Hello,

We supply robotics kits to schools, clubs and trainers, who build them into their own demonstration rigs. We now need a small radio-controlled floor robot on three omni wheels, able to drive in any direction and turn on the spot. We expect to sell 500 a year.

It works on smooth indoor floors, often on a table. It should turn within a 210 mm circle, stand no more than 120 mm high and weigh under 700 g. Apart from the wheels, nothing may hang within 10 mm of the floor. It carries 0.2 kg on top, drives at 0.4 m/s or more on the level and climbs a 1 in 20 ramp in any direction. People will lean on it: 100 N on the middle of the top must do no lasting harm.

It must take a controller of the usual 68.6 x 53.3 mm outline with headers at 2.54 mm pitch, a motor board plugged onto it, and our six-channel receiver, 45 x 23 x 15.5 mm. Power comes from rechargeable AA cells, with two hours' running per charge. Stopping, charging (5.5 x 2.1 mm plug, up to 1 A) and programming by USB Micro-B must all work with the robot closed. The USB socket must stand a 35 N push from a stiff plug. If the radio signal is lost, the robot must stop.

Learners should see the wiring and boards without opening anything. Assembly is by one person at a bench, with hand tools, a soldering iron and cement.

The maker is a small plastics workshop. Its mould tools open straight, without slides, and it can't pay for large tools at this volume.

Regards

The designer's answer:

**What the floor and a leaning hand ask for**

At the 700 g limit with 0.2 kg on top, the robot weighs 8.8 N. A 1 in 20 ramp takes 0.44 N, and I allow 3% for rolling, 0.26 N, so the drives must push with 0.7 N.

The worst direction is straight across one wheel's axle, with that wheel at full force and the other two at half. Together they then push with 1.5 times one wheel's force. One wheel must give 0.7 / 1.5 = 0.47 N.

The hand is the hard case. With the box 9 mm off centre, toward the right wheel, that wheel takes about 40 N of the 100 N and 2 N of the robot's weight: 42.5 N in all. In normal use it carries about 3 N.

**Three drives in a 210 mm circle**

The wheels stand 120° apart, with their middles 82.5 mm from the centre. Their outer faces are at 90.5 mm and the swept circle is 187 mm.

A gearmotor with its motor in line with the case would reach about 61 mm to one side of the shaft. Its tail would then be √(59.5² + 61²) = 85 mm from the centre, and a deck that covered it would have to be notched round the wheels. I choose the type whose motor lies parallel to the shaft and points inward. The motors sit 23.25 mm to one side of their shafts, so the three pass each other like a pinwheel under a 127 mm deck.

**One row of rollers or two**

Two rows would run more smoothly. But a second 16 mm wheel outside the first puts the outer face at 106.5 mm and the circle at 218 mm, over the limit. It also lengthens the overhang on the shaft. I take one row of eight.

Each roller is a barrel whose tread follows the 26.5 mm wheel radius. Between two rollers the wheel stands on both their ends, and the axle drops about 0.4 mm. The rim is 25.3 mm in radius, so it still clears the floor by 0.8 mm. The small ripple is the price of a narrow wheel.

**Torque and speed**

The bought gearmotor has a 1:48 train, 200 rpm free and 0.08 N m stalled at 6 V. The ramp needs 0.47 N x 26.5 mm = 0.012 N m, against 0.02 N m rated. Free rim speed is 200/60 x 2π x 26.5 mm = 0.55 m/s, and rolling drag takes about 6% of that.

There are no encoders, so speed is open loop and the robot will drift a little off a straight course.

**Five cells**

Four cells give 4.8 V, which leaves nothing for a 5 V regulator. Six give 7.2 V to motors rated for 6 V, and at 15.4 mm pitch their holder would be about 95 mm long in a box of 86.6 mm inside. Five give 6 V in an 80 x 58 x 16 mm holder. A strap fuse that holds 2.6 A sits between two cells, ahead of every lead.

**A clear box stacked to fit the height**

The electronics need a case that shows them, so the walls, floor and lid are clear acrylic. All the acrylic is 3 mm sheet cut on the laser: 500 sets a year need no tooling, and tabs and slots come free.

From the box's underside, the holder tops out at 20 mm, the controller sits at 23, the motor board at 35.6 and the receiver's top at 56.7. The lid's underside is at 58. With the box 45.5 mm above the floor, the screw heads end at 109 mm.

Walls stand in the floor and lid by tabs. Four M3 screws pull the box together into nuts held in T-slots, tightened to only 0.1 N m because the nuts bear on acrylic. Three 4 mm spacers lift the box off the deck and clear the 2.4 mm heads of the screws under its floor.

Under the hand, even if only the two long walls carried it, the lid would see 100 N x 70 mm / 4 over 130 mm³ = 13 MPa, about a fifth of what breaks acrylic. It would sag about 1.2 mm, with 1.3 mm to the receiver. With all four walls carrying, it sags less, but thin sheet sags more: work out the sag for the thinnest sheet the supplier allows, and raise the walls if the lid would touch.

**Holding the motors without a metal bracket**

A plate cemented under the deck sets all three drives. Each gearbox stands against a straight edge of it, and a cut bracket round the motor's tail is cemented in a slot. A 1 mm foam pad lies between gearbox and deck.

When a wheel is pushed up by 42.5 N, the gearbox presses on its pad and the tail pulls down on the bracket with about 42.5 x 30 / 25 = 51 N. Under this load the pad is pressed, not peeled. The brackets' lower edges are 13 mm above the floor.

**Wheel, hub and shaft**

The wheel is two black ABS halves, parted at the plane of the roller axes. In that plane every pocket and pin seat opens straight, so the moulds need no slides. Three screws close the halves over eight 2 mm steel pins.

The rollers are TPE moulded over brass sleeves. A sleeve is 12.8 mm long and the tread 12.3, so hard ends, not soft rubber, run against the pocket.

The hub is a polycarbonate moulding. A laser-cut disc with 0.3 mm of play on the 3.7 mm flats would rock about 9°. Moulded crush ribs, 0.08 mm tight, remove that. The hub is cemented to a flatted pilot on the wheel.

Gearmotors of this type usually have a nylon output shaft. Under the hand, the moment at its front bearing would be 42.5 N x 22.6 mm = 0.96 N m. About 0.85 N m would be left where the 5 mm journal begins: 850 / 12.3 mm³ = 69 MPa, above the yield of damp nylon. So I order them with a steel shaft and the nylon gear pressed on it. Steel is worst loaded where the flats begin: 42.5 N x 20 mm = 0.85 N m over 10.4 mm³ makes 82 MPa, about a third of the yield of mild steel.

An M2 x 8 machine screw with a locking patch, in the shaft's tapped end, keeps the wheel on.

**Stop, charge, program**

A toggle and a barrel socket sit in the back wall. With the toggle down, the boards are dead and the socket lies across the cells. A 14 x 11 mm window in the right wall passes the grip of a USB plug.

The boards stand on a shelf over the cells, carried by two standoffs and the holder's rim. The USB push acts 43 mm in front of the standoffs and tries to turn the shelf. Its back edge lies 0.15 mm from the back wall and stops against it.

Each motor channel has a resettable fuse against a stall. The receiver feeds the controller, not the bridges, so the program can stop the drives when the signal goes.

**Leads and order of assembly**

The front motor's pair enters through the right wall's port and the left motor's through the deck and the left port. The right motor's rises through frame, deck and floor. A clip behind each motor takes any pull off its solder tabs.

1. Build the box round the holder, peel the paper off the deck and screw the box to it.
2. Cement the frame under the deck. It leaves the deck screws' heads open to a driver.
3. Fit the drives, then the wheels.
4. Put in the cells, wire the board stack at the box's rim, lower it, close the lid and stick the warning label on it.

The leads have slack for the shelf to rise. Cells come out after two lid screws and two shelf screws. To replace a motor, take out the hub screw, pull the wheel off, unsolder the motor's pair, cut through the foam pad and draw the drive outward from its bracket. The hub's crushed ribs lose some grip each time; I accept that for a drive without play.

**Check against the brief**

- Any direction and turning on the spot: met, by three driven omni wheels 120° apart.
- Circle 210 mm: met, 187 mm.
- Height 120 mm: met, 109 mm.
- Mass 700 g: to be weighed. By estimate 595 to 630 g, plus leads.
- Floor clearance 10 mm: met, 13 mm under the brackets. The hub discs come to 5 mm, but count as part of the wheels.
- Payload 0.2 kg: met; it is a fiftieth of the hand load.
- Speed 0.4 m/s: to be tested. About 0.52 m/s at 6 V, but 0.43 m/s with the cells down to 1 V each, before losses in the bridges.
- Ramp 1 in 20: met, 0.012 N m needed on average against 0.02 rated. Starting from between two rollers takes about 0.026 for a moment, well under the 0.08 of a stall.
- Hand, 100 N: to be tested. The steel shafts see 82 MPa at most, about a third of their yield. That sum leaves out the hub's crush ribs, the gearbox's plastic bearings and the bracket's sill, which takes the 51 N and is only about 3 mm high at the strap's slot. So no release until the sill's stress is worked out and gearmotors with these shafts, in their brackets, have borne the 100 N. A hand on a corner of the lid can also tip the robot. The brief puts the load on the middle, so a label at the lid's front edge warns to lean only there.
- Two hours' running: to be tested. At an estimated 3.5 W the cells give 1.9 Ah / 0.58 A = 3.3 h, which leaves room for hard driving.
- Controller, plug-on board, receiver and AA cells: met. The box is 86.6 x 70 mm inside, and the stack ends at 56.7 mm under a lid at 58.
- Stop, charging and USB with the lid shut: met. The toggle is rated 3 A and the socket 2 A, for 1 A of charge, and the window passes a 10.6 x 8.5 mm grip.
- USB push 35 N: to be tested on the first shelf.
- Stop on lost signal: to be tested with the program.
- Wiring in view: met. The box is clear, and so is the deck. Its brown paper would hide the drives from above, so it is peeled off before the box goes on.
- Bench assembly and slide-free tools: met.
- 500 a year: met, with small moulds for the wheel parts only.

design.py (build123d, millimetres) builds the pieces and their assembly, and ends with product, the parts list, where each made piece names the folder of its shop programs. Its other words: bodies: what moves as one, the first standing still; joins: how the copies of a body hold; joints: a tree, each at 0 in the pose drawn; couples: gears, screws, belts and cables; rolls: how it runs on the floor; cables: drawn only; order: each copy with the way it comes from, and how far; show: about six seconds of the product at work; along: threaded on before the wire is fixed; carries: the load of its use; yearly: how many are made in a year; spec: the ratings, loads, sizes and flows of such a product; drives: what moves each axis; tools: tool points with their payload. Part 1 of 2:

FILE: design.py
"""Three-wheel omni-wheel robot (drive): a radio-controlled kit on a round acrylic deck."""
import math

from build123d import *


UP = (Align.CENTER, Align.CENTER, Align.MIN)
DOWN = (Align.CENTER, Align.CENTER, Align.MAX)
SIDES = (-1, 1)
SHEET = 3  # every acrylic piece, and the hub's disc
PLAY = 0.3  # of whatever goes into a laser-cut slot or hole
DRAFT, ROOT_R = 1, 0.6  # of the moulded wheel halves and hub: draft and inside corners

# Omni wheel
WHEEL_R = 26.5  # over the rollers
HALF_W = 8  # a wheel is two halves
RIM = [(25.3, 0), (25.25, 1.3), (24.4, 3.4), (24, HALF_W)]  # radius and height of the crowned rim
RIM_EDGE = 0.8
ROLLERS = 8
ROLLER_D, ROLLER_L, ROLLER_EDGE = 10, 12.3, 0.7
ROLLER_R = WHEEL_R - ROLLER_D / 2  # circle of the roller axes
SLEEVE_D, SLEEVE_WALL, SLEEVE_L = 3, 0.4, 12.8  # the roller's hard core, whose ends keep the tread off the pocket
SLEEVE_LIMIT = 0.05  # plus or minus on its length, which sets the roller's end play
PIN_D, PIN_L = 2, 16  # ISO 2338 dowel
SEAT_D, SEAT_L = 2.15, 16.4  # its seat between the halves
POCKET_L, POCKET_DEEP, POCKET_FLOOR, POCKET_CORNER = 13.2, 5.7, 15.9, 1.4
GROOVE_IN, GROOVE_OUT, GROOVE_FLOOR = 10.7, 14.2, 2.2
GROOVE_R = (GROOVE_IN + GROOVE_OUT) / 2
SPOKE_W, SPOKE_TOP, SPOKE_AT = 2.6, 7.3, 40
BORE_D = 6.6
SERRATIONS, SERRATION_H = 24, 0.4  # of the outer half's bore
SERRATION_R = 0.3  # their roots are round, so that no crack starts there
CORE_IN, CORE_OUT = 5.2, 8.7  # hollow of the hub
WHEEL_SCREWS, WHEEL_SCREW_AT, WHEEL_SCREW_Z = 3, 90, 6
TAPPING_D, TAPPING_L, TAPPING_HEAD = 2.2, 13, 4.2  # thread-forming, so they lock in their own threads
HUB_WEB = 2
HUB_SCREW_D, HUB_SCREW_L, HUB_SCREW_HEAD = 2, 8, (4, 1.6)  # machine screw in the steel shaft's tapped end
TAPPING_HOLE, TAPPING_PILOT, TAPPING_SEAT = 2.5, 1.7, 4.7
DOWEL_D, DOWEL_L, DOWEL_AT = 2, 2, 0  # pegs that set one half on the other
PILOT_D, PILOT_FLAT, PILOT_H, PILOT_PLAY = 12, 10, 1.5, 0.1  # centres and keys the wheel on its hub
DISC_D, BOSS_D, BOSS_L, HUB_EDGE = 43, 15, 8.8, 0.8
BOSS_CORE, BOSS_RIBS, BOSS_RIB, BOSS_FLOOR = (4.1, 5.9), 4, 1.2, 3.5  # hollow of the boss
SOCKET_PLAY, SOCKET_DRAFT, LEAD = 0.2, 0.6, 0.4  # at the mouth of the hub's socket, and lead-in chamfers
CRUSH_RIB, CRUSH_PITCH, GRIP = 0.8, 2.6, 0.08  # six ribs in the socket, and by how much they are tight on the shaft

# Gearmotor: z is its shaft, 0 the face toward the wheel, and the motor points the other way
CASE_BACK, CASE_FRONT, CASE_H, CASE_T, CASE_WALL = -13, 34, 22, 14.5, 1.2
COLLAR_D, COLLAR_H = 9, 2
SHAFT_D, SHAFT_FLAT, SHAFT_OUT, FLAT_L = 5.4, 3.7, 12, 9  # the flatted shaft of TT gearmotors
JOURNAL_D, JOURNAL_END, SHAFT_BORE_L = 5, -15.5, 7  # it runs on through the case's back wall
CASE_SCREWS, CASE_SCREW_L = [(-9.7, 7.7), (21.5, -8)], 9.5
CRADLE_H, CRADLE_L, STRAP_W, STRAP_T = 18, 16, 6, 0.8  # of the motor
POST_X, POST_Y, POST_Z, POST_L = CASE_FRONT + 2, -4, -13, 5  # post beside the motor
MODULE, PRESSURE, BACKLASH, ADDENDUM = 0.5, 20, 0.1, 0.9
STAGES = [(9, 36, 0.35), (16, 32, 0.15), (16, 32, 0.15), (12, 36, 0.3)]  # pinion, wheel, shift: 1:48
LAYERS = [-12.9, -10.3, -7.7, -5.1]  # where each stage's wheel begins
FACE = 2.2  # of the gear wheels
LAY_X = MODULE * sum(STAGES[3][:2]) / 2  # the steel gear pin
MOTOR_X = LAY_X + MODULE * sum(STAGES[0][:2]) / 2
CAN_D, CAN_FLAT, CAN_L, CAP_L, CAN_WALL = 20, 15, 20.5, 4.5, 0.6  # 130-size motor
TAB_X = 4.5  # solder tabs, each side of the motor's axis

# Chassis
DRIVE_ANGLES = [-105, 15, 135]  # front, right, left
DRIVE_NAMES = ["front", "right", "left"]
WHEEL_TURNS = [30, 8, 8]
CASE_R = 59.5  # from the deck's centre to the gearbox's face
TRACK_R = CASE_R + SHAFT_OUT + SHEET + HALF_W  # to the middle of each wheel
DECK_D = 127
THIN_PAD = (46, 14, 1)
BRACKET_Z, BRACKET_R = -34, 13.5  # it carries the motor's tail, so the pad is only pressed
FRAME_FINGER, FRAME_NOTCH, FRAME_CORNER = 4.5, 16.5, 2  # the plate that sets the three drives
CLIP_L, CLIP_BASE, CLIP_Z = 10, 1.2, -44  # takes a pull off the motor's tabs
SPACER_D, SPACER_BORE, SPACER_H = 6, 3.2, 4  # between deck and box
RECEIVER_PAD = (30, 14, 4)
PAD_CORNER = 1
DECK_Z = WHEEL_R + CASE_H / 2 + THIN_PAD[2]
FRAME_Z = DECK_Z - SHEET
DECK_HOLE_D, DECK_HOLE = 6, (-46.5, -23)

# Box: its own zero is the middle of the floor's underside
BOX_X, BOX_Z = 9, DECK_Z + SHEET + SPACER_H
BOX_L, BOX_W, WALL_H, BOX_CORNER = 96, 79, 55, 2.5
LONG_Y, END_X = 36.5, 44.8  # middles of the walls
LID_Z = SHEET + WALL_H
LEAN_LABEL, LEAN_LABEL_Y = (60, 8, 0.2), -28  # at the lid's front edge, where a load on the middle leaves it in view
TAB_L, TAB_AT, END_TAB_L = 14, 25.5, 45
SIDE_TAB_H, SIDE_TAB_Z = 15, 18.5
PORT_D, PORT_Y, PORT_Z = 13, -26, 9.5  # cable port of each end wall
SCREW_D, SCREW_L, SCREW_HEAD = 3, 10, 5.6  # tightened to 0.1 N m only: the nut bears on acrylic
SCREW_HOLE = SCREW_D + PLAY
NUT_AF, NUT_H, NUT_DEEP, T_SLOT_DEEP = 5.5, 2.4, 3.3, 9  # ISO 4032 M3 in a T-slot
NIB_R, NIB_GRIP = 0.8, 0.04  # two nibs pinch each nut, so that it stays when its screw is out
INSERT_D, INSERT_L = 4, 3  # heat-set, M3
FLOOR_HOLES = [(x, side * 31) for x in (-39, 32) for side in SIDES]
RISER_D, RISER = 4.4, (-8, 31.4)  # way for the right motor's leads through frame, deck and floor
BOX_MOUNTS = [(-26, -26), (29, 0), (-26, 26)]  # screws from under the deck, between the motors

# In the back wall, behind the boards: the stop switch and the charge socket
PANEL_Z, TOGGLE_X, JACK_X = 30, 36, 26
TOGGLE_L, TOGGLE_W, TOGGLE_H, TOGGLE_TAG = 8.2, 5.1, 7, 2.7  # sub-miniature toggle switch
BUSH_D, BUSH_L, BUSH_KEY, TOGGLE_NUT = 5, 5.6, 0.9, (7, 1.6)
LEVER_L, LEVER_D, LEVER_TILT, LEVER_PIVOT = 9.4, 2.6, 12.5, 4
JACK_D, JACK_FLAT, JACK_L, JACK_FLANGE, JACK_NUT = 8, 7.3, 9, (10, 2), (10, 2)
JACK_MOUTH, JACK_PIN, JACK_DEEP, JACK_TAG, JACK_SLEEVE = 5.7, 2, 9.5, 4, 2.6  # takes a 5.5 x 2.1 barrel plug

# Battery: five AA cells (IEC HR6)
CELLS, CELL_PITCH, CELL_D, CELL_L = 5, 15.4, 14.3, 50.3
HOLDER_L, HOLDER_W, HOLDER_H, HOLDER_WALL = 80, 58, 16, 1.5
BED_D = 14.6  # takes the largest AA cell of IEC 60086
HOLDER_Z = SHEET + THIN_PAD[2]
CELL_Z = HOLDER_WALL + CELL_D / 2
CELL_XS = [(k - (CELLS - 1) / 2) * CELL_PITCH for k in range(CELLS)]
EYELET_HEAD, LINK_T = 0.6, 0.3
SLIT_CELL, SLIT_X, SLIT = 3, -5.4, (0.8, 5)  # one front contact is held by a tab in a slit
EYELETS = [(cell, side) for cell in range(CELLS) for side in SIDES if (cell, side) != (SLIT_CELL, -1)]
FUSE_CELL, FUSE_BODY = 2, (9, 5, 1)  # the fuse takes the place of that cell's link
SPRING_L = HOLDER_W - 2 * (HOLDER_WALL + EYELET_HEAD) - CELL_L
SPRING_R = 2.3  # to the middle of the wire; the coil stands on the rim of its eyelet's head

# Boards: Arduino R3 outline and header pattern, zero in the middle, the USB end at +x
PITCH, POST, PCB = 2.54, 0.64, 1.6
SOCKET_H, HEADER_HOLE, TERMINAL_HOLE, SWITCH_HOLE = 8.5, 1.0, 1.3, 1.6
BOARD_L, BOARD_W, SHIELD_END, SHIELD_CORNER = 68.6, 53.3, 37.7, 3
ROW_Y = 9.5 * PITCH
ROWS = {"digital low": (8, -8 * PITCH, -ROW_Y), "digital high": (10, 1.6 * PITCH, -ROW_Y),
        "power": (8, -PITCH, ROW_Y), "analog": (6, -9 * PITCH, ROW_Y)}  # pins, x and y of the middle
BOARD_HOLE_D, BOARD_HOLES = 3.2, [(20.3, 24.1), (19.1, -24.1), (-31.7, 19), (-31.7, -8.9)]
POST_HOLE, SCREWED_HOLES, BOARD_SCREW_L = BOARD_HOLES[0], BOARD_HOLES[2:], 4
ICSP = (-30.6, -1.3)
USB_Y, USB_WINDOW = -9, (14, 11)  # passes the 10.6 x 8.5 grip of a USB Micro-B plug
RC_IN, SERVO_OUT, SWITCH = (-15.5, -15), (-2.5, -20), (27, -17.5)
TERMINAL_PITCH, TERMINAL_FRONT, TERMINAL_BACK, TERMINAL_H = 5, 4, 3.6, 10
TERMINAL_TAIL = 1  # the pins are clipped after soldering, and end 1.5 over the ICSP header
LEFT_X, RIGHT_X = TERMINAL_FRONT - BOARD_L / 2, SHIELD_END - TERMINAL_FRONT
TERMINALS = {"M1": (LEFT_X, -6.5, -90), "BAT": (LEFT_X, 3.5, -90), "M2": (LEFT_X, 13.5, -90),
             "M3": (RIGHT_X, 20, 90), "M4": (RIGHT_X, 9, 90)}  # x, y, turn
SWITCH_L, SWITCH_W, SWITCH_H, SWITCH_PITCH, SWITCH_TRAVEL = 12.7, 6.9, 8, 4.7, 4
STACK_X, STACK_Y = -3.8, -2.5

# The shelf that carries the boards over the cells
SHELF_Z = HOLDER_Z + HOLDER_H
STANDOFF_AF, STANDOFFS = 5, [(-23, 31.7), (7.7, 31.7)]  # behind the holder, between its eyelets
SHELF_BACK, TAIL_ROOM = LONG_Y - (SHEET + PLAY) / 2, 3  # room round the controller's pin ends
SHELF_OUTLINE = [(-39.5, -15.5), (-34, -21), (30, -21), (30, 10), (20.5, 10), (20.5, 26), (12, SHELF_BACK), (-27, SHELF_BACK), (-39.5, 22)]
CONTROLLER_Z = SHELF_Z + SHEET
SHIELD_Z = CONTROLLER_Z + PCB + SOCKET_H + PITCH

# Radio receiver
RX_L, RX_W, RX_H, RX_SPLIT, RX_WALL = 45, 23, 15.5, 6.5, 1
RX_X, RX_Y, RX_TURN = -5.4, 8.1, 12
RX_Z = SHIELD_Z + PCB + RECEIVER_PAD[2]
RX_PORTS, RX_PINS_X, RX_PINS_Z, RX_AERIAL_Y = 7, 15, 10.3, 7  # the plugs draw out over the terminals
RX_BOSS_D, RX_BOSS_L = 3.8, 0.8  # round each aerial
RX_LABEL_X, RX_LABEL, RX_WAVES = 14.5, (12, 19), (-13, -6, 1, 8)
PLUG_L = 14

# Leads, over their insulation: 22, 24 and 28 AWG, and the aerials' sleeves
MOTOR_WIRE, BATTERY_WIRE, SERVO_WIRE, AERIAL = 1.6, 1.3, 1, 1.6


def row(count, across=1):
    """Pin places of a header whose rows lie along x."""
    return [((k - (count - 1) / 2) * PITCH, (j - (across - 1) / 2) * PITCH) for k in range(count) for j in range(across)]


def placed(points, x, y, turn=0):
    return [tuple((Pos(x, y) * Rot(0, 0, turn) * Pos(*p)).position)[:2] for p in points]


TERMINAL_PINS = [(side * TERMINAL_PITCH / 2, 0) for side in SIDES]
SWITCH_PINS = [(k * SWITCH_PITCH, 0) for k in (-1, 0, 1)]
ROW_PINS = [p for count, x, y in ROWS.values() for p in placed(row(count), x, y)]
DECK_MOUNTS, DECK_RISER = placed(BOX_MOUNTS, BOX_X, 0), placed([RISER], BOX_X, 0)
SHELF_INSERTS = placed([POST_HOLE, *SCREWED_HOLES], STACK_X, STACK_Y)


# ---------------------------------------------------------------- chassis and box
def make_deck():
    with BuildPart() as deck:
        with BuildSketch():
            Circle(DECK_D / 2)
            with Locations(DECK_HOLE, *DECK_RISER):
                Circle(DECK_HOLE_D / 2, mode=Mode.SUBTRACT)
            with Locations(*DECK_MOUNTS):
                Circle(SCREW_HOLE / 2, mode=Mode.SUBTRACT)
        extrude(amount=SHEET)
    return deck.part


def make_motor_frame():
    """Cemented under the deck, over the heads of its screws. Each gearbox stands against a straight edge, and its bracket in a slot"""
    edge, near = CASE_R - CASE_T, CASE_R + BRACKET_Z - PLAY / 2
    far, slot, cradle, strap = near + SHEET + PLAY, BRACKET_R + PLAY / 2, CASE_FRONT - MOTOR_X + PLAY, STRAP_W / 2 + 1
    notch = [(far, cradle), (far, slot), (near, slot), (near, strap), (FRAME_NOTCH, strap)]
    corners = [(edge, CASE_BACK), (far + FRAME_FINGER, MOTOR_X + slot + FRAME_FINGER)]
    arm = [corners[0], (edge, MOTOR_X - cradle), *((r, MOTOR_X - t) for r, t in notch), *((r, MOTOR_X + t) for r, t in reversed(notch)),
           (far + FRAME_FINGER, MOTOR_X + cradle), corners[1]]
    with BuildPart() as frame:
        with BuildSketch() as outline:
            Polygon(*[p for angle in DRIVE_ANGLES for p in placed(arm, 0, 0, angle)], align=None)
            fillet([outline.vertices().sort_by_distance(p)[0] for angle in DRIVE_ANGLES for p in placed(corners, 0, 0, angle)], FRAME_CORNER)
            with Locations(*DECK_MOUNTS):
                Circle((SCREW_HEAD + PLAY) / 2, mode=Mode.SUBTRACT)
            with Locations(*DECK_RISER):
                Circle(DECK_HOLE_D / 2, mode=Mode.SUBTRACT)
        extrude(amount=SHEET)
    return frame.part


def make_motor_bracket():
    """Its top is cemented in the frame's slot and under the deck; its window sets the motor sideways."""
    with BuildPart() as bracket:
        with BuildSketch() as outline:
            with BuildLine():
                top = DECK_Z - WHEEL_R
                Polyline((-BRACKET_R, 0), (-BRACKET_R, top), (BRACKET_R, top), (BRACKET_R, 0))
                ThreePointArc((BRACKET_R, 0), (0, -BRACKET_R), (-BRACKET_R, 0))
            make_face()
            chamfer(outline.vertices().group_by(Axis.Y)[-1], LEAD)
            with Locations((0, PLAY / 2)):  # the flat of the 130-size can lies on the window's sill
                add(two_flats(CAN_D + PLAY, CAN_FLAT + PLAY), mode=Mode.SUBTRACT)
            RectangleRounded(STRAP_W + 1, CRADLE_H + 2 * (STRAP_T + PLAY), 0.5, mode=Mode.SUBTRACT)
        extrude(amount=SHEET)
    return bracket.part


def make_lead_clip():
    with BuildPart() as clip:
        with BuildSketch():
            RectangleRounded(CLIP_L, CLIP_L, 1)
        extrude(amount=-CLIP_BASE)
        with BuildSketch(Plane.XZ.offset(-2.5)):
            gap = -CLIP_BASE - MOTOR_WIRE
            Polygon((-4, -CLIP_BASE), (-4, gap - 1), (3, gap - 1), (4.5, gap - 1.8), (4.5, gap - 1), (2.8, gap), (-3, gap), (-3, -CLIP_BASE), align=None)
        extrude(amount=5)
    return clip.part


def make_box_lid():
    with BuildPart() as lid:
        with BuildSketch():
            RectangleRounded(BOX_L, BOX_W, BOX_CORNER)
            with GridLocations(2 * TAB_AT, BOX_W, 2, 2):  # open notches for the long walls' tabs
                Rectangle(TAB_L + PLAY, BOX_W - 2 * LONG_Y + SHEET + PLAY, mode=Mode.SUBTRACT)
            with GridLocations(2 * END_X, 1, 2, 1):
                Rectangle(SHEET + PLAY, END_TAB_L + PLAY, mode=Mode.SUBTRACT)
            with GridLocations(1, 2 * LONG_Y, 1, 2):
                Circle(SCREW_HOLE / 2, mode=Mode.SUBTRACT)
        extrude(amount=SHEET)
    return lid.part


def make_lean_label():
    length, width, thickness = LEAN_LABEL
    with BuildPart() as label:
        with BuildSketch():
            RectangleRounded(length, width, 1)
        extrude(amount=thickness)
    return label.part


def make_box_floor():
    with BuildPart() as floor:
        add(make_box_lid())
        with Locations(*FLOOR_HOLES, *STANDOFFS):
            Hole(SCREW_HOLE / 2)
        with Locations(*BOX_MOUNTS):
            Hole(INSERT_D / 2)
        with Locations(RISER):
            Hole(RISER_D / 2)
    return floor.part


def make_long_wall():
    with BuildPart() as wall:
        with BuildSketch():
            Rectangle(BOX_L, WALL_H)
            with GridLocations(2 * TAB_AT, 1, 2, 1):
                Rectangle(TAB_L, WALL_H + 2 * SHEET)
            with Locations(*[(side * END_X, SIDE_TAB_Z - WALL_H / 2) for side in SIDES]):
                Rectangle(SHEET + PLAY, SIDE_TAB_H + PLAY, mode=Mode.SUBTRACT)
            with GridLocations(1, WALL_H, 1, 2):  # T-slots for the screws and their nuts
                Rectangle(SCREW_HOLE, 2 * T_SLOT_DEEP, mode=Mode.SUBTRACT)
            with GridLocations(1, WALL_H - 2 * NUT_DEEP - NUT_H - PLAY, 1, 2):
                RectangleRounded(NUT_AF + PLAY, NUT_H + PLAY, 0.2, mode=Mode.SUBTRACT)
                with GridLocations(NUT_AF + 2 * (NIB_R - NIB_GRIP), 1, 2, 1):
                    Circle(NIB_R)
        extrude(amount=SHEET)
    return wall.part


def make_back_wall():
    height = PANEL_Z - SHEET - WALL_H / 2
    with BuildPart() as wall:
        add(make_long_wall())
        with BuildSketch():
            with Locations((TOGGLE_X, height)):
                Circle((BUSH_D + PLAY) / 2)
                with Locations((0, -BUSH_D / 2)):  # key that keeps the switch from turning
                    Rectangle(BUSH_KEY - 0.1, BUSH_KEY - 0.1, mode=Mode.SUBTRACT)
            with Locations((JACK_X, height)):
                add(two_flats(JACK_D + PLAY, JACK_FLAT + PLAY))
        extrude(amount=SHEET, mode=Mode.SUBTRACT)
    return wall.part


def make_end_wall():
    width = 2 * LONG_Y - SHEET - PLAY
    with BuildPart() as wall:
        with BuildSketch():
            Rectangle(width, WALL_H)
            Rectangle(END_TAB_L, WALL_H + 2 * SHEET)
            with Locations((0, SIDE_TAB_Z - WALL_H / 2)):
                Rectangle(2 * LONG_Y + SHEET, SIDE_TAB_H)
            with Locations((PORT_Y, PORT_Z - WALL_H / 2)):
                Circle(PORT_D / 2, mode=Mode.SUBTRACT)
        extrude(amount=SHEET)
    return wall.part


def make_usb_wall():
    with BuildPart() as wall:
        add(make_end_wall())
        with BuildSketch():
            with Locations((STACK_Y + USB_Y, CONTROLLER_Z + PCB + 1.3 - SHEET - WALL_H / 2)):
                RectangleRounded(*USB_WINDOW, 1.5)
        extrude(amount=SHEET, mode=Mode.SUBTRACT)
    return wall.part


def make_board_shelf():
    """The controller is screwed flat on it; with two screws out, it lifts the boards off the cells."""
    (analog, analog_x, y), (power, power_x, _) = ROWS["analog"], ROWS["power"]
    with BuildPart() as shelf:
        with BuildSketch() as outline:
            Polygon(*SHELF_OUTLINE, align=None)
            fillet(outline.vertices(), FRAME_CORNER)
            with Locations((STACK_X, STACK_Y)):
                with Locations((analog_x, y)):
                    SlotCenterToCenter((analog - 1) * PITCH, TAIL_ROOM, mode=Mode.SUBTRACT)
                with Locations((power_x, y - TAIL_ROOM / 2)):  # open to the back, where the right motor's leads rise
                    RectangleRounded((power - 1) * PITCH + TAIL_ROOM, ROW_Y, 1, align=(Align.CENTER, Align.MIN), mode=Mode.SUBTRACT)
                with Locations(ICSP):
                    RectangleRounded(PITCH + TAIL_ROOM, 2 * PITCH + TAIL_ROOM, 1, mode=Mode.SUBTRACT)
            with Locations(*STANDOFFS):
                Circle(SCREW_HOLE / 2, mode=Mode.SUBTRACT)
            with Locations(*SHELF_INSERTS):
                Circle(INSERT_D / 2, mode=Mode.SUBTRACT)
        extrude(amount=SHEET)
    return shelf.part


def foam_pad(length, width, thickness):
    with BuildPart() as pad:
        with BuildSketch():
            RectangleRounded(length, width, PAD_CORNER)
        extrude(amount=thickness)
    return pad.part


def make_thin_pad():
    return foam_pad(*THIN_PAD)


def make_receiver_pad():
    return foam_pad(*RECEIVER_PAD)


# ---------------------------------------------------------------- omni wheel
def lean(height):
    return height * math.tan(math.radians(DRAFT))


def ring_section(inner, outer, mouth, floor):
    """Section of a ring groove that narrows from its mouth to its floor."""
    taper = lean(abs(mouth - floor))
    with BuildSketch(Plane.XZ) as section:
        Polygon((inner, mouth), (outer, mouth), (outer - taper, floor), (inner + (taper if inner else 0), floor), align=None)
        fillet(section.vertices().filter_by(lambda v: v.X > 0.1 and abs(v.Y - floor) < 0.1), ROOT_R)
    return section.sketch


def wheel_skin(screw_seats):
    """A wheel half as its outer mould half forms it: z = 0 is the seam, +z the flat face."""
    with BuildPart() as groove:
        revolve(ring_section(GROOVE_IN, GROOVE_OUT, HALF_W, GROOVE_FLOOR), Axis.Z)
        with BuildSketch():
            with PolarLocations(GROOVE_R, WHEEL_SCREWS, SPOKE_AT):
                Rectangle(6, SPOKE_W)
        extrude(amount=SPOKE_TOP, taper=DRAFT, mode=Mode.SUBTRACT)
        with BuildSketch():  # screw bosses
            with PolarLocations(GROOVE_R, WHEEL_SCREWS, WHEEL_SCREW_AT):
                Rectangle(6, TAPPING_SEAT + 0.5)
        extrude(amount=WHEEL_SCREW_Z if screw_seats else SPOKE_TOP, taper=DRAFT, mode=Mode.SUBTRACT)
    with BuildPart() as skin:
        with BuildSketch(Plane.XZ) as section:
            Polygon((0, 0), *RIM, (0, HALF_W), align=None)
            fillet(section.vertices().group_by(Axis.Y)[-1].sort_by(Axis.X)[-1], RIM_EDGE)
        revolve(axis=Axis.Z)
        add(groove.part, mode=Mode.SUBTRACT)
        if screw_seats:
            with Locations((0, 0, WHEEL_SCREW_Z)), PolarLocations(GROOVE_R, WHEEL_SCREWS, WHEEL_SCREW_AT):
                Cone(TAPPING_SEAT / 2, TAPPING_SEAT / 2 + lean(HALF_W), HALF_W, align=UP, mode=Mode.SUBTRACT)
    return skin.part


def wheel_hollows():
    """What is open toward the seam: roller pockets, pin seats and the hollow of the hub."""
    end, corner = POCKET_L / 2, POCKET_CORNER
    floor_end = end - corner * math.tan(math.pi / ROLLERS)  # the corners leave an even wall between two pockets
    with BuildPart() as pocket:
        with BuildSketch():
            Polygon((POCKET_FLOOR, -floor_end), (POCKET_FLOOR + corner, -end), (WHEEL_R + 1, -end),
                    (WHEEL_R + 1, end), (POCKET_FLOOR + corner, end), (POCKET_FLOOR, floor_end), align=None)
        extrude(amount=POCKET_DEEP, taper=DRAFT)
        fillet(pocket.edges().filter_by_position(Axis.Z, 1, POCKET_DEEP + 1).filter_by_position(Axis.X, 0, WHEEL_R), ROOT_R)
        with Locations((ROLLER_R, 0)):
            Cylinder(SEAT_D / 2, SEAT_L, rotation=(90, 0, 0))
    with BuildPart() as hollows:
        with PolarLocations(0, ROLLERS, 180 / ROLLERS):
            add(pocket.part)
        revolve(ring_section(CORE_IN, CORE_OUT, 0, POCKET_DEEP), Axis.Z)
    return hollows.part


def outer_half_skin():
    with BuildPart() as skin:
        add(wheel_skin(True))
        for z in (0, HALF_W):  # serrated bore
            radius = BORE_D / 2 - lean(HALF_W - z)
            with BuildSketch(Plane.XY.offset(z)) as bore:
                Polygon(*[Vector(radius + (-1) ** k * SERRATION_H / 2, 0).rotate(Axis.Z, 180 * k / SERRATIONS) for k in range(2 * SERRATIONS)], align=None)
                fillet(bore.vertices().filter_by(lambda v: math.hypot(v.X, v.Y) > radius), SERRATION_R)
        loft(ruled=True, mode=Mode.SUBTRACT)
    return skin.part


def inner_half_skin():
    with BuildPart() as skin:
        add(wheel_skin(False).mirror(Plane.XZ))
        extrude(Pos(0, 0, HALF_W) * two_flats(PILOT_D, PILOT_FLAT), PILOT_H)
        chamfer(skin.faces().sort_by(Axis.Z)[-1].edges(), LEAD)
    return skin.part


def make_wheel_outer_half():
    with BuildPart() as half:
        add(outer_half_skin())
        add(wheel_hollows(), mode=Mode.SUBTRACT)
        with PolarLocations(GROOVE_R, WHEEL_SCREWS, WHEEL_SCREW_AT):
            Cone(TAPPING_HOLE / 2 + lean(WHEEL_SCREW_Z), TAPPING_HOLE / 2, WHEEL_SCREW_Z, align=UP, mode=Mode.SUBTRACT)
        with PolarLocations(GROOVE_R, WHEEL_SCREWS, DOWEL_AT):
            Hole(DOWEL_D / 2 + 0.1)
    return half.part


def make_wheel_inner_half():
    with BuildPart() as half:
        add(inner_half_skin())
        add(wheel_hollows(), mode=Mode.SUBTRACT)
        revolve(ring_section(0, BORE_D / 2, 0, HALF_W + PILOT_H - HUB_WEB), Axis.Z, mode=Mode.SUBTRACT)
        Hole(TAPPING_HOLE / 2)
        with PolarLocations(GROOVE_R, WHEEL_SCREWS, -WHEEL_SCREW_AT):
            Cone(TAPPING_PILOT / 2 + 0.05, TAPPING_PILOT / 2 - 0.05, SPOKE_TOP, align=UP, mode=Mode.SUBTRACT)
        with PolarLocations(GROOVE_R, WHEEL_SCREWS, -DOWEL_AT):
            Cone(DOWEL_D / 2 - 0.15, DOWEL_D / 2, DOWEL_L, align=DOWN)
    return half.part


def roller_barrel():
    """The tread follows the wheel's circle."""
    end = math.sqrt(WHEEL_R**2 - (ROLLER_L / 2) ** 2) - ROLLER_R
    with BuildPart() as barrel:
        with BuildSketch(Plane.XZ) as section:
            with BuildLine():
                ThreePointArc((end, -ROLLER_L / 2), (ROLLER_D / 2, 0), (end, ROLLER_L / 2))
                Polyline((end, ROLLER_L / 2), (0, ROLLER_L / 2), (0, -ROLLER_L / 2), (end, -ROLLER_L / 2))
            make_face()
            fillet(section.vertices().group_by(Axis.X)[-1], ROLLER_EDGE)
        revolve(axis=Axis.Z)
    return barrel.part


def make_roller():
    with BuildPart() as roller:
        add(roller_barrel())
        Hole(SLEEVE_D / 2)
    return roller.part


def make_roller_sleeve():
    with BuildPart() as sleeve:
        Cylinder(SLEEVE_D / 2, SLEEVE_L)
        Hole(SLEEVE_D / 2 - SLEEVE_WALL)
    return sleeve.part


def make_roller_pin():
    with BuildPart() as pin:
        Cylinder(PIN_D / 2, PIN_L, align=UP)
        chamfer(pin.edges().filter_by(GeomType.CIRCLE), 0.2)
    return pin.part


def two_flats(diameter, flat):
    with BuildSketch() as outline:
        Circle(diameter / 2)
        Rectangle(diameter + 1, flat, mode=Mode.INTERSECT)
    return outline.sketch


def hub_skin():
    """The hub as its core forms it: z = 0 lies on the wheel, and the boss points to -z."""
    mouth = -SHEET - BOSS_L
    with BuildPart() as hollow:
        revolve(ring_section(*BOSS_CORE, mouth, -BOSS_FLOOR), Axis.Z)
        with BuildSketch(Plane.XY.offset(mouth)):
            with PolarLocations(sum(BOSS_CORE) / 2, BOSS_RIBS):
                Rectangle(4, BOSS_RIB)
        extrude(amount=BOSS_L, taper=-DRAFT, mode=Mode.SUBTRACT)
    with BuildPart() as skin:
        with BuildSketch(Plane.XZ) as section:
            Polygon((0, 0), (DISC_D / 2, 0), (DISC_D / 2 - lean(SHEET), -SHEET), (BOSS_D / 2, -SHEET), (BOSS_D / 2 - lean(BOSS_L), mouth), (0, mouth), align=None)
            fillet(section.vertices().group_by(Axis.Y)[1], HUB_EDGE)
        revolve(axis=Axis.Z)
        # Socket for the TT gearmotor's shaft: it has draft, and its crush ribs, which have none, grip the shaft from end to end
        extrude(Pos(0, 0, mouth) * two_flats(SHAFT_D + SOCKET_PLAY, SHAFT_FLAT + SOCKET_PLAY), BOSS_L, taper=SOCKET_DRAFT, mode=Mode.SUBTRACT)
        chamfer(skin.faces().sort_by(Axis.Z)[0].inner_wires()[0].edges(), LEAD)
        with BuildSketch(Plane.XY.offset(-SHEET)):
            with GridLocations(CRUSH_PITCH, SHAFT_FLAT - GRIP + CRUSH_RIB, 2, 2):
                Rectangle(CRUSH_RIB, CRUSH_RIB)
            with GridLocations(SHAFT_D - GRIP + CRUSH_RIB, 1, 2, 1):
                Rectangle(CRUSH_RIB, CRUSH_RIB)
        extrude(amount=LEAD - BOSS_L)
        add(hollow.part, mode=Mode.SUBTRACT)
    return skin.part


def make_hub_disc():
    """Disc and boss are one clear moulding; the shaft's end stops on the socket's floor."""
    with BuildPart() as hub:
        add(hub_skin())
        extrude(Rot(0, 0, -180 / ROLLERS) * two_flats(PILOT_D + PILOT_PLAY, PILOT_FLAT + PILOT_PLAY), -PILOT_H, mode=Mode.SUBTRACT)
        Hole(TAPPING_HOLE / 2)
    return hub.part


# ---------------------------------------------------------------- fasteners
def pan_screw(d, length, head_d, head_h, point_l, point_d):
    with BuildPart() as screw:
        Cylinder(head_d / 2, head_h, align=UP)
        fillet(screw.edges().sort_by(Axis.Z)[-1], head_h / 2)
        Cylinder(d / 2, length - point_l, align=DOWN)
        with Locations((0, 0, -length)):
            Cone(point_d / 2, d / 2, point_l, align=UP)
        with Locations((0, 0, head_h)), PolarLocations(0, 2, angular_range=180):  # cross recess
            Box(0.52 * head_d, 0.12 * head_d, 1.1 * head_h, mode=Mode.SUBTRACT)
    return screw.part


def make_box_screw():
    return pan_screw(SCREW_D, SCREW_L, SCREW_HEAD, 2.4, 0.35, 2.3)


def make_board_screw():
    return pan_screw(SCREW_D, BOARD_SCREW_L, SCREW_HEAD, 2.4, 0.35, 2.3)


def make_tapping_screw(length=TAPPING_L):
    return pan_screw(TAPPING_D, length, TAPPING_HEAD, 1.8, 1.8, 0.4)


def make_hub_screw():
    return pan_screw(HUB_SCREW_D, HUB_SCREW_L, *HUB_SCREW_HEAD, 0.25, 1.5)


def make_nut():
    with BuildPart() as nut:
        with BuildSketch():
            RegularPolygon(NUT_AF / 2, 6, major_radius=False)
        extrude(amount=NUT_H)
        with BuildSketch(Plane.XZ):
            Polygon((SCREW_D / 2, 0), (NUT_AF / 2, 0), (NUT_AF / 2 + 1, 0.7), (NUT_AF / 2 + 1, NUT_H - 0.7), (NUT_AF / 2, NUT_H), (SCREW_D / 2, NUT_H), align=None)
        revolve(axis=Axis.Z, mode=Mode.INTERSECT)
    return nut.part


def make_insert():
    with BuildPart() as insert:
        Cylinder(INSERT_D / 2, INSERT_L, align=DOWN)
        Hole(SCREW_D / 2)
    return insert.part


def make_box_spacer():
    with BuildPart() as spacer:
        Cylinder(SPACER_D / 2, SPACER_H, align=UP)
        Hole(SPACER_BORE / 2)
        chamfer(spacer.edges().filter_by(GeomType.CIRCLE), 0.2)
    return spacer.part


def tapped_hexagon(across, height, thread):
    with BuildPart() as hexagon:
        with BuildSketch():
            RegularPolygon(across / 2, 6, major_radius=False)
            Circle(thread / 2, mode=Mode.SUBTRACT)
        extrude(amount=height)
    return hexagon.part


def make_shelf_standoff():
    return tapped_hexagon(STANDOFF_AF, SHELF_Z - SHEET, SCREW_D)


# ---------------------------------------------------------------- gearmotor, bought as a unit
def case_outline(inset):
    with BuildSketch() as outline:
        with Locations(((CASE_BACK + CASE_FRONT) / 2, 0)):
            Rectangle(CASE_FRONT - CASE_BACK - 2 * inset, CASE_H - 2 * inset)
        fillet(outline.vertices().group_by(Axis.X)[0], 3.5 - inset)
        fillet(outline.vertices().group_by(Axis.X)[-1], 0.7)
    return outline.sketch


def make_gearbox_lid():
    with BuildPart() as lid:
        extrude(case_outline(0), -CASE_T / 2)
        chamfer(lid.faces().sort_by(Axis.Z)[0].edges(), 0.15)  # seam of the two halves
        extrude(Pos(0, 0, -CASE_WALL) * case_outline(CASE_WALL), -CASE_T, mode=Mode.SUBTRACT)
        Cylinder(COLLAR_D / 2, COLLAR_H, align=UP)
        Hole(SHAFT_D / 2 + 0.08)
        with Locations((LAY_X, 0, -0.5)):
            Cylinder(PIN_D / 2, 1, align=DOWN, mode=Mode.SUBTRACT)
        with Locations(*CASE_SCREWS):
            Cylinder(2.8, CASE_T / 2, align=DOWN)
            CounterBoreHole(TAPPING_HOLE / 2, TAPPING_HEAD / 2 + 0.1, 3)
    return lid.part


def make_gearbox_case():
    floor = CASE_WALL - CASE_T
    with BuildPart() as case:
        extrude(Pos(0, 0, -CASE_T) * case_outline(0), CASE_T / 2)
        extrude(Pos(0, 0, floor) * case_outline(CASE_WALL), CASE_T, mode=Mode.SUBTRACT)
        with BuildSketch(Plane.XY.offset(-CASE_T)):  # motor cradle
            with Locations((MOTOR_X, 0)):
                RectangleRounded(2 * (CASE_FRONT - MOTOR_X), CRADLE_H, 2)
                add(two_flats(CAN_D, CAN_FLAT), mode=Mode.SUBTRACT)
        extrude(amount=-CRADLE_L)
        with Locations((MOTOR_X, 0, -CASE_T - CRADLE_L / 2)), GridLocations(1, CRADLE_H + 1, 1, 2):
            Box(3, 1, 2)  # hooks for the strap
        with Locations((POST_X, POST_Y, POST_Z)):
            Cylinder(2.5, POST_L, align=DOWN)
        with Locations((0, 0, floor)):  # bearing of the output shaft
            Cylinder(COLLAR_D / 2, CASE_WALL + COLLAR_H, align=DOWN)
            Cylinder(JOURNAL_D / 2 + 0.05, floor - JOURNAL_END + 0.1, align=DOWN, mode=Mode.SUBTRACT)
        with Locations((LAY_X, 0, floor)):
            Cylinder(2.2, LAYERS[0] - floor - 0.1, align=UP)
            Cylinder(PIN_D / 2, 1.4, mode=Mode.SUBTRACT)
        with Locations((MOTOR_X, 0, floor)):
            Cylinder(3.05, 2 * CASE_WALL, mode=Mode.SUBTRACT)
        with Locations(*[(x, y, floor) for x, y in CASE_SCREWS]):
            Cylinder(2.2, CASE_T / 2 - CASE_WALL, align=UP)
            Cylinder(TAPPING_PILOT / 2, CASE_T, align=UP, mode=Mode.SUBTRACT)
    return case.part


def make_post_sleeve():
    with BuildPart() as sleeve:
        Cylinder(2, 3, align=DOWN)
        Hole(0.75)
    return sleeve.part


def make_post_pin():
    with BuildPart() as pin:
        Cylinder(0.75, 4, align=DOWN)
    return pin.part


def teeth(count, shift, turn=0):
    """Involute gear outline; with turn = 0 a tooth points along +x."""
    angle = math.radians(PRESSURE)
    pitch = MODULE * count / 2
    base, tip, root = pitch * math.cos(angle), pitch + MODULE * (ADDENDUM + shift), pitch - MODULE * (1.25 - shift)
    start = max(base, root)

    def flank(radius, side, k):
        roll = math.acos(min(base / radius, 1))
        half = (math.pi / 2 + 2 * shift * math.tan(angle) - BACKLASH / MODULE / 2) / count + math.tan(angle) - angle - math.tan(roll) + roll
        at = 2 * math.pi * (k + turn) / count + side * half
        return Vector(radius * math.cos(at), radius * math.sin(at))

    edges = []
    for k in range(count):
        rise = [flank(r, -1, k) for r in (start, (start + tip) / 2, tip)]
        fall = [flank(r, 1, k) for r in (tip, (start + tip) / 2, start)]
        gap = [flank(r, side, k + (side < 0)) for r, side in ((start, 1), (root, 1), (root, -1), (start, -1))]
        edges += [Edge.make_three_point_arc(*rise), Edge.make_line(rise[-1], fall[0]), Edge.make_three_point_arc(*fall)]
        edges += [Edge.make_line(a, b) for a, b in zip(gap, gap[1:]) if (a - b).length > 1e-6]
    return Face(Wire(edges))


def stepped_gear(stage, top, bore, wheel_turn, pinion_turn):
    """The wheel of one stage with the pinion of the next."""
    with BuildPart() as gear:
        extrude(Pos(0, 0, LAYERS[stage]) * teeth(STAGES[stage][1], -STAGES[stage][2], wheel_turn), FACE)
        extrude(Pos(0, 0, LAYERS[stage] + FACE) * teeth(STAGES[stage + 1][0], STAGES[stage + 1][2], pinion_turn), top - LAYERS[stage] - FACE)
        Hole(bore / 2 + 0.04)
    return gear.part


def make_first_gear():
    return stepped_gear(0, LAYERS[2] - 0.1, PIN_D, 0.5, 0.5)


def make_second_gear():
    return stepped_gear(1, LAYERS[3] - 0.1, JOURNAL_D, 0, 0)


def make_third_gear():
    return stepped_gear(2, -CASE_WALL - 0.1, PIN_D, 0.5, 0.5)


def make_output_gear():
    """Pressed on the steel shaft, against its shoulder."""
    with BuildPart() as gear:
        extrude(Pos(0, 0, LAYERS[3]) * teeth(STAGES[3][1], -STAGES[3][2]), -LAYERS[3] - CASE_WALL - 0.5)
        with Locations((0, 0, -CASE_WALL - 0.1)):
            Cylinder(4, 3, align=DOWN)
        Hole(JOURNAL_D / 2)
    return gear.part


def make_output_shaft():
    with BuildPart() as shaft:
        with BuildSketch(Plane.XZ):
            Polygon((0, JOURNAL_END), (JOURNAL_D / 2, JOURNAL_END), (JOURNAL_D / 2, -CASE_WALL - 0.1),
                    (SHAFT_D / 2, -CASE_WALL - 0.1), (SHAFT_D / 2, SHAFT_OUT - 0.4), (SHAFT_D / 2 - 0.4, SHAFT_OUT), (0, SHAFT_OUT), align=None)
        revolve(axis=Axis.Z)
        with Locations((0, 0, SHAFT_OUT - FLAT_L)), GridLocations(1, SHAFT_FLAT + 2, 1, 2):
            Box(SHAFT_D, 2, SHAFT_OUT, align=UP, mode=Mode.SUBTRACT)
        with Locations((0, 0, SHAFT_OUT)):
            Hole(HUB_SCREW_D / 2, SHAFT_BORE_L)  # tapped for the hub screw
    return shaft.part


def make_gear_pin():
    with BuildPart() as pin:
        with Locations((0, 0, -0.5)):
            Cylinder(PIN_D / 2, CASE_T - 1, align=DOWN)
    return pin.part


def make_motor_can():
    """The motor's pieces have z = 0 on its front face."""
    with BuildPart() as can:
        extrude(two_flats(CAN_D, CAN_FLAT), -CAN_L)
        extrude(Pos(0, 0, -CAN_WALL) * two_flats(CAN_D - 2 * CAN_WALL, CAN_FLAT - 2 * CAN_WALL), -CAN_L, mode=Mode.SUBTRACT)
        Cylinder(3, CASE_WALL, align=UP)  # front bush
        Hole(PIN_D / 2 + 0.03)
    return can.part


def make_motor_magnet():
    with BuildPart() as magnet:
        with BuildSketch(Plane.XY.offset(-3)):
            Circle(CAN_D / 2 - CAN_WALL)
            Circle(6.7, mode=Mode.SUBTRACT)
            with Locations((8, 0)):
                Rectangle(9, 12, mode=Mode.INTERSECT)
        extrude(amount=-13)
    return magnet.part


def make_brush_cap():
    with BuildPart() as cap:
        extrude(Pos(0, 0, -CAN_L) * two_flats(CAN_D, CAN_FLAT), -CAP_L)
        extrude(Pos(0, 0, -CAN_L) * two_flats(CAN_D - 2, CAN_FLAT - 2), 1 - CAP_L, mode=Mode.SUBTRACT)
        with Locations((0, 0, -CAN_L - CAP_L)):
            Cylinder(3, 2, align=DOWN)  # rear bush
            Cylinder(PIN_D / 2 + 0.03, 2.6, mode=Mode.SUBTRACT)
            with GridLocations(2 * TAB_X, 1, 2, 1):
                Box(0.4, 2, 3, mode=Mode.SUBTRACT)
    return cap.part


def make_motor_brush():
    with BuildPart() as brush:
        with Locations((TAB_X, 0, -CAN_L - CAP_L + 0.25)):
            Box(0.4, 2, 6)  # solder tab
        with BuildSketch(Plane.XY.offset(-CAN_L - 2.8)):  # leaf that lies on the commutator
            Polygon((TAB_X + 0.2, 0), (TAB_X + 0.2, 3.7), (2, 3.7), (2, -1.5), (2.3, -1.5), (2.3, 3.4), (TAB_X - 0.2, 3.4), (TAB_X - 0.2, 0), align=None)
        extrude(amount=1.5)
    return brush.part


def make_motor_rotor():
    with BuildPart() as rotor:
        with BuildSketch(Plane.XY.offset(-5)):  # three wound poles
            Circle(6.3)
            with PolarLocations(6, 3):
                Rectangle(6, 1.6, mode=Mode.SUBTRACT)
        extrude(amount=-9)
        with Locations((0, 0, -2.5)):
            Cylinder(4.8, 14, align=DOWN)  # windings
        with Locations((0, 0, -CAN_L + 1)):
            Cylinder(2, 4.4, align=DOWN)  # commutator
        with Locations((0, 0, 4)):
            Cylinder(PIN_D / 2, CAN_L + CAP_L + 5.2, align=DOWN)
    return rotor.part


def make_motor_pinion():
    with BuildPart() as pinion:
        extrude(Pos(0, 0, CASE_WALL + 0.15) * teeth(STAGES[0][0], STAGES[0][2], 0.5), FACE + 0.45)
        Hole(PIN_D / 2)
    return pinion.part


def make_motor_strap():
    back = -CAN_L - CAP_L - 2
    with BuildPart() as strap:
        with BuildSketch(Plane.YZ) as section:
            with Locations((0, back - STRAP_T)):
                Rectangle(CRADLE_H + 2 * STRAP_T, -back - 4.5, align=(Align.CENTER, Align.MIN))
            fillet(section.vertices().group_by(Axis.Y)[0], 1.8)
            with Locations((0, back)):
                Rectangle(CRADLE_H, -back, align=(Align.CENTER, Align.MIN), mode=Mode.SUBTRACT)
        extrude(amount=STRAP_W / 2, both=True)
        with Locations((0, 0, -CRADLE_L / 2)):
            Box(3, CASE_H, 2, mode=Mode.SUBTRACT)  # windows that catch the hooks
    return strap.part


# ---------------------------------------------------------------- battery
def make_holder_tray():
    with BuildPart() as tray:
        Box(HOLDER_L, HOLDER_W, HOLDER_H, align=UP)
        fillet(tray.edges().filter_by(Axis.Y).group_by(Axis.Z)[-1], 5)
        with Locations((0, 0, HOLDER_WALL)):
            Box(HOLDER_L - 2.6, HOLDER_W - 2 * HOLDER_WALL, HOLDER_H, align=UP, mode=Mode.SUBTRACT)
        with BuildSketch(Plane.XZ):  # beds whose lips close over the cells' middles
            Rectangle(HOLDER_L - 1, CELL_Z + 3, align=(Align.CENTER, Align.MIN))
            with Locations(*[(x, HOLDER_WALL + BED_D / 2) for x in CELL_XS]):
                Circle(BED_D / 2, mode=Mode.SUBTRACT)
        extrude(amount=HOLDER_W / 2 - 7, both=True)
        with BuildSketch(Plane.YZ.offset(HOLDER_L / 2), Plane.YZ.offset(-HOLDER_L / 2)):
            Polygon((-12, 7), (12, 7), (14, HOLDER_H), (-14, HOLDER_H), align=None)
        extrude(amount=2, both=True, mode=Mode.SUBTRACT)
        with Locations(*[(CELL_XS[cell], side * HOLDER_W / 2, CELL_Z) for cell, side in EYELETS]):
            Cylinder(1.25, 2 * HOLDER_WALL, rotation=(90, 0, 0), mode=Mode.SUBTRACT)
        with Locations((CELL_XS[SLIT_CELL] + SLIT_X, -HOLDER_W / 2, CELL_Z)):
            Box(SLIT[0], 2 * HOLDER_WALL, SLIT[1], mode=Mode.SUBTRACT)
    return tray.part


def make_holder_eyelet():
    """z = 0 is the inside of the holder's wall; the split end is rolled over outside."""
    with BuildPart() as eyelet:
        Cylinder(2.6, EYELET_HEAD, align=DOWN)
        Cylinder(1.25, HOLDER_WALL + 0.5, align=UP)
        with Locations((0, 0, HOLDER_WALL)), PolarLocations(1.8, 6):
            Box(1.7, 1.2, 0.6, align=UP)
        Cylinder(0.95, HOLDER_WALL + 1, align=UP, mode=Mode.SUBTRACT)
    return eyelet.part


def make_holder_contact():
    with BuildPart() as contact:
        Cylinder(2.6, EYELET_HEAD, align=DOWN)
        with Locations((SLIT_X / 2, 0)):
            Box(-SLIT_X, 3, LINK_T, align=DOWN)
        with Locations((SLIT_X, 0, -LINK_T)):
            Box(LINK_T, 3, HOLDER_WALL + 2 * LINK_T, align=UP)
    return contact.part


def make_holder_link():
    with BuildPart() as link:
        with BuildSketch():
            Rectangle(CELL_PITCH, 2)
            with GridLocations(CELL_PITCH, 1, 2, 1):
                Circle(2.6, mode=Mode.SUBTRACT)
        extrude(amount=-LINK_T)
    return link.part


def make_pack_fuse():
    """A PTC strap, its tabs trimmed and soldered between two eyelets: it lies in series with the cells, ahead of every lead."""
    with BuildPart() as fuse:
        add(make_holder_link())
        with Locations((0, 0, -LINK_T)):
            Box(*FUSE_BODY, align=UP)
    return fuse.part


def make_holder_spring():
    wire = 0.6
    coil = Helix(pitch=(SPRING_L - wire + 0.2) / 3, height=SPRING_L - wire + 0.2, radius=SPRING_R, center=(0, 0, wire / 2))
    with BuildPart() as spring:
        with BuildSketch(Plane(coil @ 0, z_dir=coil % 0)):
            Circle(wire / 2)
        sweep(path=coil, is_frenet=True)
    return spring.part


def make_cell():
    with BuildPart() as cell:
        Cylinder(CELL_D / 2, CELL_L - 1.2, align=UP)
        chamfer(cell.edges().filter_by(GeomType.CIRCLE), 0.4)
        Cylinder(2.55, CELL_L, align=UP)
    return cell.part


# ---------------------------------------------------------------- stop switch and charge socket, bought as units
def make_toggle_body():
    """z = 0 seats behind the wall; the lever swings along x."""
    with BuildPart() as body:
        Cylinder(BUSH_D / 2, BUSH_L, align=UP)
        chamfer(body.edges().group_by(Axis.Z)[-1], 0.3)
        with Locations((BUSH_D / 2, 0)):  # keyway
            Box(BUSH_KEY + 0.1, BUSH_KEY + 0.1, BUSH_L, align=UP, mode=Mode.SUBTRACT)
        with Locations((0, 0, BUSH_L)):
            Hole(LEVER_D / 2 + 0.35, BUSH_L - LEVER_PIVOT + LEVER_D / 2 + 0.35)
        Box(TOGGLE_L, TOGGLE_W, TOGGLE_H, align=DOWN)
        chamfer(body.edges().group_by(Axis.Z)[0], 0.3)
        with Locations((0, 0, -TOGGLE_H)), Locations(*row(3)):  # solder tags, in the insulating back of the case
            Box(0.5, 1.6, TOGGLE_TAG, align=DOWN)
    return body.part


def make_toggle_lever():
    reach = BUSH_L - LEVER_PIVOT + LEVER_L - LEVER_D / 2
    with BuildPart() as lever:
        with Locations(Location((0, 0, LEVER_PIVOT), (0, -LEVER_TILT, 0))):
            Sphere(LEVER_D / 2 + 0.3)
            Cone(LEVER_D / 3, LEVER_D / 2 - 0.05, reach, align=UP)
            with Locations((0, 0, reach)):
                Sphere(LEVER_D / 2)
    return lever.part


def make_toggle_nut():
    return tapped_hexagon(*TOGGLE_NUT, BUSH_D)


def make_jack_body():
    """z = 0 seats on the wall's outside."""
    with BuildPart() as body:
        extrude(two_flats(JACK_D, JACK_FLAT), -JACK_L)
        Cylinder(JACK_FLANGE[0] / 2, JACK_FLANGE[1], align=UP)
        chamfer(body.edges().group_by(Axis.Z)[-1], 0.5)
        with Locations((0, 0, JACK_FLANGE[1])):
            Hole(JACK_MOUTH / 2, JACK_DEEP)
    return body.part


def make_jack_contacts():
    with BuildPart() as contacts:
        with Locations((0, 0, JACK_FLANGE[1] - JACK_DEEP)):
            Cylinder(JACK_PIN / 2, JACK_DEEP - 1, align=UP)
        fillet(contacts.edges().group_by(Axis.Z)[-1], 0.3 * JACK_PIN)
        with Locations((0, 0, -JACK_L), (0, JACK_SLEEVE, -JACK_L)):  # tags of the centre pin and the sleeve
            Box(1.6, 0.3, JACK_TAG, align=DOWN)
    return contacts.part


def make_jack_nut():
    return tapped_hexagon(*JACK_NUT, JACK_D)


# ---------------------------------------------------------------- boards and what stands on them
def make_controller_board():
    x, y = BOARD_L / 2, BOARD_W / 2
    with BuildPart() as board:
        with BuildSketch():  # Arduino R3 outline
            Polygon((x, -y), (x, y), (PITCH - x, y), (PITCH - x, y - PITCH), (-x, y - 2 * PITCH), (-x, -11.2),
                    (PITCH - x, -11.2 - PITCH), (PITCH - x, 1.5 - y), (PITCH + 1.5 - x, -y), align=None)
            with Locations(*ROW_PINS, *placed(row(3, 2), *ICSP, 90)):
                Circle(HEADER_HOLE / 2, mode=Mode.SUBTRACT)
            with Locations(*BOARD_HOLES):
                Circle(BOARD_HOLE_D / 2, mode=Mode.SUBTRACT)
        extrude(amount=PCB)
    return board.part

def make_motor_board():
    with BuildPart() as board:
        with BuildSketch() as outline:
            with Locations(((SHIELD_END - BOARD_L / 2) / 2, 0)):
                Rectangle(SHIELD_END + BOARD_L / 2, BOARD_W)
            chamfer(outline.vertices().group_by(Axis.Y)[0], SHIELD_CORNER)
            with Locations(*ROW_PINS, *placed(row(3, 2), *RC_IN, 90), *placed(row(6), *SERVO_OUT)):
                Circle(HEADER_HOLE / 2, mode=Mode.SUBTRACT)
            with Locations(*[p for at in TERMINALS.values() for p in placed(TERMINAL_PINS, *at)]):
                Circle(TERMINAL_HOLE / 2, mode=Mode.SUBTRACT)
            with Locations(*placed(SWITCH_PINS, *SWITCH)):
                Circle(SWITCH_HOLE / 2, mode=Mode.SUBTRACT)
            with Locations(BOARD_HOLES[1]):
                Circle(BOARD_HOLE_D / 2, mode=Mode.SUBTRACT)
        extrude(amount=PCB)
    return board.part


def make_board_post():
    # Screws the controller to the shelf, and bears the motor board beside its terminals
    with BuildPart() as post:
        with BuildSketch():
            RegularPolygon(NUT_AF / 2, 6, major_radius=False)
        extrude(amount=SOCKET_H + PITCH)
        Cylinder(SCREW_D / 2, BOARD_SCREW_L, align=DOWN)
        with Locations((0, 0, SOCKET_H + PITCH)):
            Hole(SCREW_D / 2, 2 * SCREW_D)
    return post.part


def make_header_bar(count, across=1):
    with BuildPart() as bar:
        Box(count * PITCH, across * PITCH, PITCH, align=UP)
        with Locations(*row(count, across)):
            Box(POST - 0.02, POST - 0.02, PITCH, align=UP, mode=Mode.SUBTRACT)
    return bar.part


def make_header_pins(count, across=1, out=6):
    with BuildPart() as pins:
        with Locations((0, 0, -3)), Locations(*row(count, across)):
            Box(POST, POST, 3 + PITCH + out, align=UP)
    return pins.part


def make_socket(count):
    with BuildPart() as socket:
        Box(count * PITCH, 2.5, SOCKET_H, align=UP)
        with Locations(*row(count)):
            Box(0.6, 0.25, 3, align=DOWN)
            with Locations((0, 0, SOCKET_H)):  # the contacts grip a 0.64 mm post
                Box(POST - 0.02, POST - 0.02, 6.5, align=DOWN, mode=Mode.SUBTRACT)
    return socket.part


def make_terminal_housing():
    with BuildPart() as housing:
        with BuildSketch(Plane.YZ):
            Polygon((-TERMINAL_FRONT, 0), (TERMINAL_BACK, 0), (TERMINAL_BACK, 6.4), (TERMINAL_BACK - 0.4, TERMINAL_H),
                    (1.4 - TERMINAL_FRONT, TERMINAL_H), (-TERMINAL_FRONT, 6.4), align=None)
        extrude(amount=TERMINAL_PITCH, both=True)
        with Locations(*TERMINAL_PINS):
            with Locations((0, -TERMINAL_FRONT, 1.2)):  # room for the clamp, open to the wire
                Box(3.8, TERMINAL_FRONT + 2.4, 5.2, align=(Align.CENTER, Align.MIN, Align.MIN), mode=Mode.SUBTRACT)
            with Locations((0, 0, 6)):
                Cylinder(1.9, TERMINAL_H, align=UP, mode=Mode.SUBTRACT)
            Cylinder(0.55, 4, mode=Mode.SUBTRACT)
    return housing.part


def make_terminal_clamps():
    with BuildPart() as clamps:
        with Locations(*TERMINAL_PINS):
            with Locations((0, 0, 1.2)):
                Box(3.8, 4.8, 5.2, align=UP)
            with Locations((0, 0, 2)):  # the wire's way
                Box(2.4, 6, 3.2, align=UP, mode=Mode.SUBTRACT)
            with Locations((0, 0, 4.6)):  # screw
                Cylinder(1.15, 2, align=UP)
            with Locations((0, 0, 6.4)):
                Cylinder(1.8, 2.6, align=UP)
            with Locations((0, 0, 9)):
                Box(4, 0.6, 1.6, mode=Mode.SUBTRACT)
            with Locations((0, 0, 1.5)):
                Cylinder(0.5, 1.5 + PCB + TERMINAL_TAIL, align=DOWN)
    return clamps.part


def make_switch_body():
    with BuildPart() as body:
        Box(SWITCH_L - 0.4, SWITCH_W - 0.4, SWITCH_H, align=UP)
        with Locations((0, 0, 0.8)):
            Box(SWITCH_L, SWITCH_W, SWITCH_H - 0.8, align=UP)  # steel frame
        with Locations((0, 0, SWITCH_H)):
            Box(4.2 + SWITCH_TRAVEL, 3.2, 2, mode=Mode.SUBTRACT)
        with Locations(*SWITCH_PINS):
            Box(1.2, 0.4, 3.2, align=DOWN)
    return body.part


def make_switch_lever():
    with BuildPart() as lever:
        with Locations((-SWITCH_TRAVEL / 2, 0, SWITCH_H - 0.95)):
            Box(4, 3, 4.95, align=UP)
    return lever.part


# ---------------------------------------------------------------- receiver, bought as a unit
def receiver_shell(low, high, room_low, room_high):
    with BuildPart() as shell:
        for inset, z0, z1, mode in ((0, low, high, Mode.ADD), (RX_WALL, room_low, room_high, Mode.SUBTRACT)):
            with BuildSketch(Plane.XY.offset(z0)) as outline:
                Rectangle(RX_L - 2 * inset, RX_W - 2 * inset)
                chamfer(outline.vertices(), 1.2)
            extrude(amount=z1 - z0, mode=mode)
        with Locations((RX_L / 2, 0, RX_PINS_Z)):  # mouth for the servo plugs
            Box(RX_L - 2 * (RX_PINS_X - PITCH), RX_PORTS * PITCH + 0.4, 3 * PITCH + 0.6, mode=Mode.SUBTRACT)
        with BuildSketch(Plane.YZ.offset(-RX_L / 2)):  # half of the boss round each aerial
            with Locations((0, RX_SPLIT)), GridLocations(2 * RX_AERIAL_Y, 1, 2, 1):
                Circle(RX_BOSS_D / 2)
            with Locations((0, (low + high) / 2)):
                Rectangle(RX_W, high - low, mode=Mode.INTERSECT)
        extrude(amount=-RX_BOSS_L)
        with Locations((-RX_L / 2, 0, RX_SPLIT)), GridLocations(1, 2 * RX_AERIAL_Y, 1, 2):
            Cylinder(1.1, 4, rotation=(0, 90, 0), mode=Mode.SUBTRACT)
    return shell.part


def make_receiver_base():
    return receiver_shell(0, RX_SPLIT, RX_WALL, RX_SPLIT)


def make_receiver_cover():
    with BuildPart() as cover:
        add(receiver_shell(RX_SPLIT, RX_H, RX_SPLIT, RX_H - RX_WALL - 0.3))
        chamfer(cover.faces().sort_by(Axis.Z)[-1].edges(), 0.6)
        with BuildSketch(Plane.XY.offset(RX_H)):  # sunk panel with curved ribs
            for radius in (4, 8, 12, 16, 20):
                with Locations((4, 0)):
                    Circle(24.5 - radius + 1)
                    Circle(24.5 - radius - 1.2, mode=Mode.SUBTRACT)
            with Locations((-7.5, 0)):
                Rectangle(24, RX_W - 5, mode=Mode.INTERSECT)
        extrude(amount=-0.5, mode=Mode.SUBTRACT)
        with BuildSketch(Plane.XY.offset(RX_H)):  # seat of the label
            with Locations((RX_LABEL_X, 0)):
                RectangleRounded(*RX_LABEL, 0.8)
        extrude(amount=-0.3, mode=Mode.SUBTRACT)
        with BuildSketch(Plane.XZ.offset(RX_W / 2), Plane.XZ.offset(-RX_W / 2)):  # waves along the top of each side
            with Locations(*[(x, RX_H + 1.5) for x in RX_WAVES]):
                Circle(4.2)
        extrude(amount=0.45, both=True, mode=Mode.SUBTRACT)
        with Locations((0, 0, RX_SPLIT + 3.5)), GridLocations(32, RX_W, 2, 2):
            Box(4.5, 1.2, 6)  # catches
    return cover.part
